Warehouses need a loading dock bumper to fix to the concrete face beside each door. Trailers reverse against it, then rise and sink as fork trucks drive in and out, dragging on its face. Without it, the dock edge breaks and the trailer's rear frame bends. The bumper must soften the push, survive the rubbing and keep the trailer close enough for the dock plate to reach.

It lives outdoors, gets no maintenance and is replaced whole when worn. One fitter holds it up and bolts it on. It must suit the anchor pattern already used on these docks, with room for the fitter's washers and socket. This is a cheap wear item, and price decides most orders.

The maker is a general fabrication shop. It has no moulding press, and its cutting die takes soft sheet up to 12 mm thick.

| Item | Target or limit |
|---|---|
| Yearly volume | 4,000 |
| Trailer push on one bumper | 20 kN, with 5 kN vertical drag on the face; no lasting bend in any metal |
| Stand-off from the wall, unloaded | 100 to 130 mm |
| Yielding depth in front of anything hard | At least 30 mm |
| Contact face | At least 130 mm wide; 220 to 280 mm high |
| Overall width | At most 340 mm |
| Mass | At most 12 kg |
| Anchors (given) | Four 3/4 in (19 mm) wedge anchors, 254 mm apart across and 127 mm apart in height |
| Room at each anchor (given) | Washer 50.8 mm across, socket 48 mm across |
| Outdoor temperature | -20 to 40 °C, with nothing working loose |

**Design reasoning**

**What the trailer does to it**

There are two load cases. The push is 20 kN straight at the wall. The drag is 5 kN up or down on the face, more than 100 mm from the concrete, so it also tries to tip the bumper. The push should go through something soft into the concrete. The drag has to reach the four anchors through metal.

**Choosing the soft body**

1. *Rubber pads on edge, in a stack.* A solid moulded block would need a mould, and the shop has no moulding press. Truck-tyre carcass is cheap, and its nylon cords limit spreading and tearing. I cut it into upright pads and stack them side by side, so the trailer meets their cut edges.

2. *Not flat against the wall.* Layers parallel to the wall would need bolts through them from the front. To keep the bolt heads 30 mm back, the two outer 15 mm layers would have to be glued on, and the drag would peel them.

3. *Eleven pads of 15 mm.* The stack space is 152.4 mm (decision 5). Ten pads make 150 mm and would be loose. Twelve make 180 mm and need about 14 kN to close. Eleven make 165 mm and are closed by 12.6 mm, or 7.6 %. Skiving the carcass to 12 mm for the die would take fourteen pads and waste sound rubber, so the pads are cropped with a band knife.

4. *Pad size.* Each pad is 254 mm high and projects 114.3 mm. The slit front edge flares by 2.5 mm to one face, which leaves a ridge at each seam. I leave it as cut, because the depth between ridges is still enough. The rear edge is square and bears on the concrete.

**Holding the stack without steel at the front**

5. *Two steel angles, one at each end.* One leg lies on the wall, pointing away from the stack, and takes the anchors. The other clamps the pads. With the anchors 50.8 mm from each heel, the 254 mm pattern leaves 152.4 mm for rubber. A steel tray behind the pads, as thick as the angles, would put a plate of about 2.4 kg in place of 0.4 kg of rubber, taking the bumper to 12.7 kg.

6. *Legs of 76.2 mm.* The toes stand 35.6 mm behind the lowest part of the pad face. A 101.6 mm leg would leave about 10 mm there and make the bumper 356 mm wide. A 63.5 mm leg would leave only 1.6 mm of steel outside the anchor hole; this one leaves 14.3 mm.

7. *Angle thickness 7.94 mm, S355.* Push, drag and clamping together are estimated to take the legs to about 0.54 of yield. A 6.35 mm section has 1.56 times the bending stress, or about 0.84 of yield, which is little margin for a hard blow.

8. *Two 19.05 mm tie rods, S355.* They run through every pad, 127 mm apart and 47.6 mm from the wall. Two rods stop the pads turning.
   - Drag: 2.5 kN on each rod, plus a tipping couple of 5 kN × 66.7 mm / 127 mm = 2.63 kN.
   - Push: the face pressure is 20 kN / (152.4 × 254 mm) = 0.52 MPa. Over a rod's own shadow that is 1.5 kN; I allow 2 kN because a stiff rod draws load.
   - Together: √(2.5² + (2.63 + 2)²) = 5.26 kN, spread over 152.4 mm. As a simply supported beam that gives 148 MPa, plus 14 MPa from a clamping tension of up to 4 kN, or 0.47 of yield. A 15.9 mm rod would reach about 0.77.

9. *Rod holes of 20.64 mm.* Pads slide on easily. The angle holes sit 0.8 mm further from the wall than the rod axes, so the rods already rest on the dock side of their holes and a blow can't shift them.

**Keeping the squeeze**

10. *The rubber is the spring.* Taking a modulus of 5 MPa, 7.6 % over about 18,400 mm² of clamping leg gives 7 kN, or 3.5 kN per rod. Carcass thickness varies, so pads are gauged into sets of 165 ± 2 mm, which gives 6 to 8 kN.

11. *Weld one end, nut the other.* The first angle is welded to both rods before any rubber is near. Welding the second would scorch the end pad, so that end has a 3/4-10 UNC thread and a lock nut. The weld also stops the rod turning under the nut. The thread starts 3 mm inside the second angle's outer face, so 4.9 mm of plain shank carries the shear there.

12. *Thin lock nuts, because of the anchors.* A nut 10.7 mm high allows a 15 mm rod tail. Its end is 27.9 mm from the anchor axis, or 26.3 mm with the anchor hard over in its 22.2 mm hole. The washer needs 25.4 mm and the socket 24 mm. A full-height nut, 16.3 mm, would block the washer.

**Making 4,000 a year**

- **Pads (44,000):** cropped from slit strip with a toothless band knife, then holed in a jig with a hollow knife, so that cords are cut and not torn. This asks for straight crops, loose holes and no close sizes.
- **Angles (8,000):** sawn from rolled section, drilled, deburred and painted. The holes are symmetric about mid-height, so one piece turned end for end serves both sides.
- **Tie rods (8,000):** sawn from round bar; one end is chamfered and threaded, the other stays as sawn for the weld.
- **Bought:** thin hex centre-lock nuts, zinc plated, and MIG wire.

**Assembly, with the rubber after the heat**

1. Jig both rods square in the first angle, 4 mm out of its outer face and against the dock side of their holes.
2. Weld all round each rod end and let it cool in the jig.
3. Mask the threads; paint this frame and the second angle.
4. Slide on a gauged set of eleven pads, ridges all the same way.
5. Add the second angle, wall leg outward.
6. Press until the anchor holes stand 254 mm apart, with both wall legs in one plane.
7. Run down the lock nuts and open the press.

**Check against the brief**

| Target | Verdict |
|---|---|
| 4,000 a year | No mould needed; shop capacity to be tested |
| 20 kN push with 5 kN drag | To be tested; estimates are 0.47 of yield in the rods and 0.54 in the angles. Fatigue of the rod welds under repeated drag is still to be worked out |
| Stand-off 100 to 130 mm | Met: 114.3 mm at the ridges, 111.8 mm between them |
| Yielding depth 30 mm | Met: 35.6 mm at the lowest part of the face |
| Contact face | Met: 152.4 mm wide; 254 mm high at the ridges, 248.7 mm between them |
| Width 340 mm | Met: 304.8 mm |
| Mass 12 kg | Met: 10.7 kg (angles 4.3, rods 0.8, pads 5.5, nuts and welds 0.1) |
| Anchor pattern | Met: 254 × 127 mm |
| Washer and socket room | Not yet shown: 0.9 mm and 2.3 mm to spare at nominal sizes with the anchor hard over in its hole. If tolerances on rod length, welding, pressing and drilling add up to more than 0.9 mm, the rod tail must be shortened; it stands 4.3 mm beyond the nut |
| -20 to 40 °C, stays tight | To be tested; about 3.7 kN of clamp is estimated to remain after 25 % set and 40 K of cooling |
| Low price | Not costed; material prices and shop times are needed |

Weak spots still open:

- The squeeze can't be reset once the bumper is anchored, so its loss with time must be measured first.
- The modulus is assumed, and what the cords add in stiffness and tear strength is untried. So is wear from rubbing. A gauged stack must be pressed and rubbed before release.
- At 0.52 MPa the face should give about 12 mm, so a much harder blow, or heavy wear, can bring the trailer onto the steel toes. Wear of 5.6 mm between the ridges leaves just 30 mm of depth; the pads need a wear mark, which isn't in the model yet, and the buyer must say how hard the blows get.
- The steel has one coat of paint, which will be scratched at the anchors. The coating must be chosen once the buyer says how many years it has to last.

design.py (build123d, millimetres) builds the pieces and their assembly, and ends with product, the parts list, where each made piece names the folder of its shop programs. Its other words: bodies: what moves as one, the first standing still; joins: how the copies of a body hold; order: each copy with the way it comes from, and how far; stands: false if it is held, hung or bolted down; mounted: what a wall, door or bench holds; carries: the load of its use; yearly: how many are made in a year; spec: the ratings, loads, sizes and flows of such a product.

FILE: design.py
"""Laminated loading dock bumper: tyre-carcass pads squeezed between two steel angles by two tie rods."""

from build123d import *


INCH = 25.4

# Bumper: its back, which bears on the dock, lies in y = 0
WIDTH = 12 * INCH
HEIGHT = 10 * INCH
PROJECTION = 4.5 * INCH
ROW_PITCH = 5 * INCH  # between the two tie rods, and between the two anchors of an angle
ROWS = (ROW_PITCH / 2, -ROW_PITCH / 2)
ROD_GAUGE = 1.875 * INCH  # rod axis from the dock face
ROD_D = 3 / 4 * INCH
ROD_HOLE = 13 / 16 * INCH

# Angle: hot-rolled L 3 x 3 x 5/16 in
LEG = 3 * INCH
ANGLE_T = 5 / 16 * INCH
ANGLE_L = 250  # level with the pads between their ridges
TOE_R = 3
ANCHOR_GAUGE = 2 * INCH  # from the heel; the four anchors stand on 10 x 5 in
ANCHOR_HOLE = 7 / 8 * INCH  # takes a 3/4 in wedge anchor
ROD_HOLE_GAUGE = ROD_GAUGE + (ROD_HOLE - ROD_D) / 2  # the rods lie at the dock side of their holes, where a blow drives them

# Pad: the cords keep it from spreading and tearing
PAD_STOCK = "nylon-corded carcass of bias-ply truck tyres, 65 Shore A"
PADS = 11
PAD_T = 15  # free, on average; the stack is closed 7.6 % shorter, with about 7 kN
STACK_SCATTER = 2  # pads are gauged, and picked so that the free stack is right within this
LIP = 2.5  # the slit front edge flares out to one face, which makes a ridge at every seam
LIP_LAND = 1.5
LIP_ROOT = 7
END_SLANT = 10  # degrees; the cropped top and bottom edges rise to the same face
PAD_SECTION = [(0, 0), (PROJECTION, 0), (PROJECTION, LIP_LAND), (PROJECTION - LIP, LIP_ROOT), (PROJECTION - LIP, PAD_T), (0, PAD_T)]
STACK = WIDTH - 2 * LEG
PAD_PITCH = STACK / PADS

# Tie rod: welded into one angle before the rubber goes on, and held by a nut behind the other
ROD_OUT = 4  # stands out of the angle, for the weld
ROD_TAIL = 15  # threaded end beyond the other angle; the anchor's 2 in washer and its socket pass it
ROD_CHAMFER = 1.6  # lead-in for pads and nut
THREAD_PITCH = INCH / 10  # 3/4-10 UNC
THREAD_L = 18  # runs out inside the angle, so that the plain shank takes the shear
ROD_L = ROD_OUT + STACK + 2 * ANGLE_T + ROD_TAIL

# Lock nut: thin hex (jam) 3/4-10 UNC to ASME B18.2.2, with a centre lock
NUT_AF = 1.125 * INCH
NUT_H = 27 / 64 * INCH
NUT_CHAMFER = 2.5

# Weld bead: a MIG fillet all round the rod's sawn end
BEAD_D = 30
CROWN_D = 20
CROWN_H = 4.8
CROWN_R = 1.6
BEAD_FACE_R = 9


def make_angle():
    """Heel on the z axis, wall leg along x, clamping leg along y. Turned end for end, it serves the other side."""
    with BuildPart() as angle:
        with BuildSketch() as section:
            Rectangle(LEG, ANGLE_T, align=Align.MIN)
            Rectangle(ANGLE_T, LEG, align=Align.MIN)
            toes = [section.vertices().sort_by_distance(toe)[0] for toe in ((LEG, ANGLE_T), (ANGLE_T, LEG))]
            fillet(toes, TOE_R)
        extrude(amount=ANGLE_L / 2, both=True)
        with Locations(Plane.XZ), Locations([(ANCHOR_GAUGE, row) for row in ROWS]):
            Hole(ANCHOR_HOLE / 2)
        with Locations(Plane.YZ), Locations([(ROD_HOLE_GAUGE, row) for row in ROWS]):
            Hole(ROD_HOLE / 2)
    return angle.part


def make_pad():
    """Lies on its lipped face. Its rear edge, on the y axis, is square and bears on the dock."""
    with BuildPart() as pad:
        with BuildSketch(Plane.XZ):
            Polygon(*PAD_SECTION, align=None)
        extrude(amount=HEIGHT / 2, both=True)
        with BuildSketch(Plane.YZ):
            Trapezoid(HEIGHT, PAD_T, 90 - END_SLANT, align=(Align.CENTER, Align.MIN))
        extrude(amount=PROJECTION, mode=Mode.INTERSECT)
        with Locations([(ROD_GAUGE, row) for row in ROWS]):
            Hole(ROD_HOLE / 2)
    return pad.part


def make_tie_rod():
    """Welded end at z = 0, thread at the top."""
    with BuildPart() as rod:
        Cylinder(ROD_D / 2, ROD_L, align=(Align.CENTER, Align.CENTER, Align.MIN))
        chamfer(rod.edges().sort_by(Axis.Z)[-1], ROD_CHAMFER)
    return rod.part


def make_lock_nut():
    with BuildPart() as nut:
        with BuildSketch():
            RegularPolygon(NUT_AF / 2, 6, major_radius=False)
            Circle(ROD_D / 2, mode=Mode.SUBTRACT)
        extrude(amount=NUT_H)
        with BuildSketch(Plane.XZ) as blank:
            Rectangle(NUT_AF / 2 + NUT_CHAMFER, NUT_H, align=Align.MIN)
            chamfer(blank.vertices().group_by(Axis.X)[-1], NUT_CHAMFER)
        revolve(axis=Axis.Z, mode=Mode.INTERSECT)
    return nut.part


def make_weld_bead():
    """The filler metal as it is laid: it stands on the angle at z = 0 and runs over the rod's edge."""
    rod_r = ROD_D / 2
    end, toe, crown = (rod_r - CROWN_R, ROD_OUT), (BEAD_D / 2, 0), (CROWN_D / 2, CROWN_H)
    with BuildPart() as bead:
        with BuildSketch(Plane.XZ):
            with BuildLine():
                Polyline(end, (rod_r, ROD_OUT), (rod_r, 0), toe)
                RadiusArc(toe, crown, -BEAD_FACE_R)
                RadiusArc(crown, end, -CROWN_R)
            make_face()
        revolve(axis=Axis.Z)
    return bead.part


if __name__ == "__main__":
    angle, pad, rod, nut, bead = make_angle(), make_pad(), make_tie_rod(), make_lock_nut(), make_weld_bead()
    mid, seat = HEIGHT / 2, STACK / 2 + ANGLE_T
    lipped_faces = [(i - (PADS - 1) / 2) * PAD_PITCH + PAD_T / 2 for i in range(PADS)]
    assembly = Compound(children=[
        Location((-STACK / 2, 0, mid), (0, 0, 180)) * angle,  # Angle-1
        Location((STACK / 2, 0, mid), (180, 0, 0)) * angle,  # Angle-2
        *[Location((x, 0, mid), (90, -90, 0)) * pad for x in lipped_faces],  # Pad
        *[Location((-seat - ROD_OUT, -ROD_GAUGE, mid + row), (0, 90, 0)) * rod for row in ROWS],  # Tie rod
        *[Location((-seat, -ROD_GAUGE, mid + row), (0, -90, 0)) * bead for row in ROWS],  # Weld bead
        *[Location((seat, -ROD_GAUGE, mid + row), (0, 90, 0)) * nut for row in ROWS],  # Lock nut
    ])

pads = [f"Pad-{i + 1}" for i in range(PADS)]
rods, beads, nuts = ["Tie rod-1", "Tie rod-2"], ["Weld bead-1", "Weld bead-2"], ["Lock nut-1", "Lock nut-2"]
thread = {"d": ROD_D, "pitch": THREAD_PITCH}

product = {
    "name": "Laminated loading dock bumper",
    "yearly": 4000,
    "pieces": {
        "Angle": {"folder": "angle", "material": "structural steel S355", "finish": "black paint"},
        "Pad": {"folder": "pad", "material": "rubber NR", "stock": PAD_STOCK, "finish": "black rubber"},
        "Tie rod": {"folder": "tie_rod", "material": "structural steel S355", "finish": "black paint",
                    "threads": [{**thread, "male": True, "from": [0, 0, ROD_L - THREAD_L], "to": [0, 0, ROD_L]}]},
        "Lock nut": {"bought": "thin hex centre-lock nut 3/4-10 UNC", "material": "steel", "finish": "zinc steel",
                     "threads": [{**thread, "male": False, "from": [0, 0, 0], "to": [0, 0, NUT_H]}]},
        # Only the wire is bought: the welder lays the bead, and it is painted with the frame
        "Weld bead": {"bought": "MIG filler wire ER70S-6, as laid", "material": "steel", "finish": "black paint"},
    },
    "bodies": {"bumper": []},  # the nuts are set once at the works and stay by their own lock
    "joins": [[a, b, "weld"] for rod, bead in zip(rods, beads) for a, b in ((rod, "Angle-1"), (bead, rod), (bead, "Angle-1"))],  # MIG
    "order": [
        {"put": ["Angle-1"]},
        {"put": rods, "from": [1, 0, 0], "travel": LEG},  # a jig holds them square, at their pitch and against a stop until the welds are cold
        {"put": beads, "from": [-1, 0, 0], "travel": LEG},  # laid molten by the torch from this side
        *[{"put": [name], "from": [1, 0, 0], "travel": ROD_L} for name in pads],  # a gauged set, onto the cold, painted frame
        {"put": ["Angle-2"], "from": [1, 0, 0], "travel": LEG},  # a press closes the stack until the anchor holes stand 10 in apart
        {"put": nuts, "from": [1, 0, 0], "travel": LEG},  # run down while the press holds it
    ],
    "stands": False,
    "mounted": ["Angle-1", "Angle-2"],  # by the site's four anchors; the pads' rear edges bear on the dock too
    "carries": [{"on": pads, "newtons": 20000, "way": [0, 1, 0]},  # the whole push of a trailer on one bumper
                {"on": pads, "newtons": 5000}],  # it sinks under a fork truck and drags on the face
    "spec": {"size": [WIDTH, PROJECTION, HEIGHT], "mates": [["Angle-1", f"holes {ROW_PITCH:g}"], ["Angle-2", f"holes {ROW_PITCH:g}"]]},
}
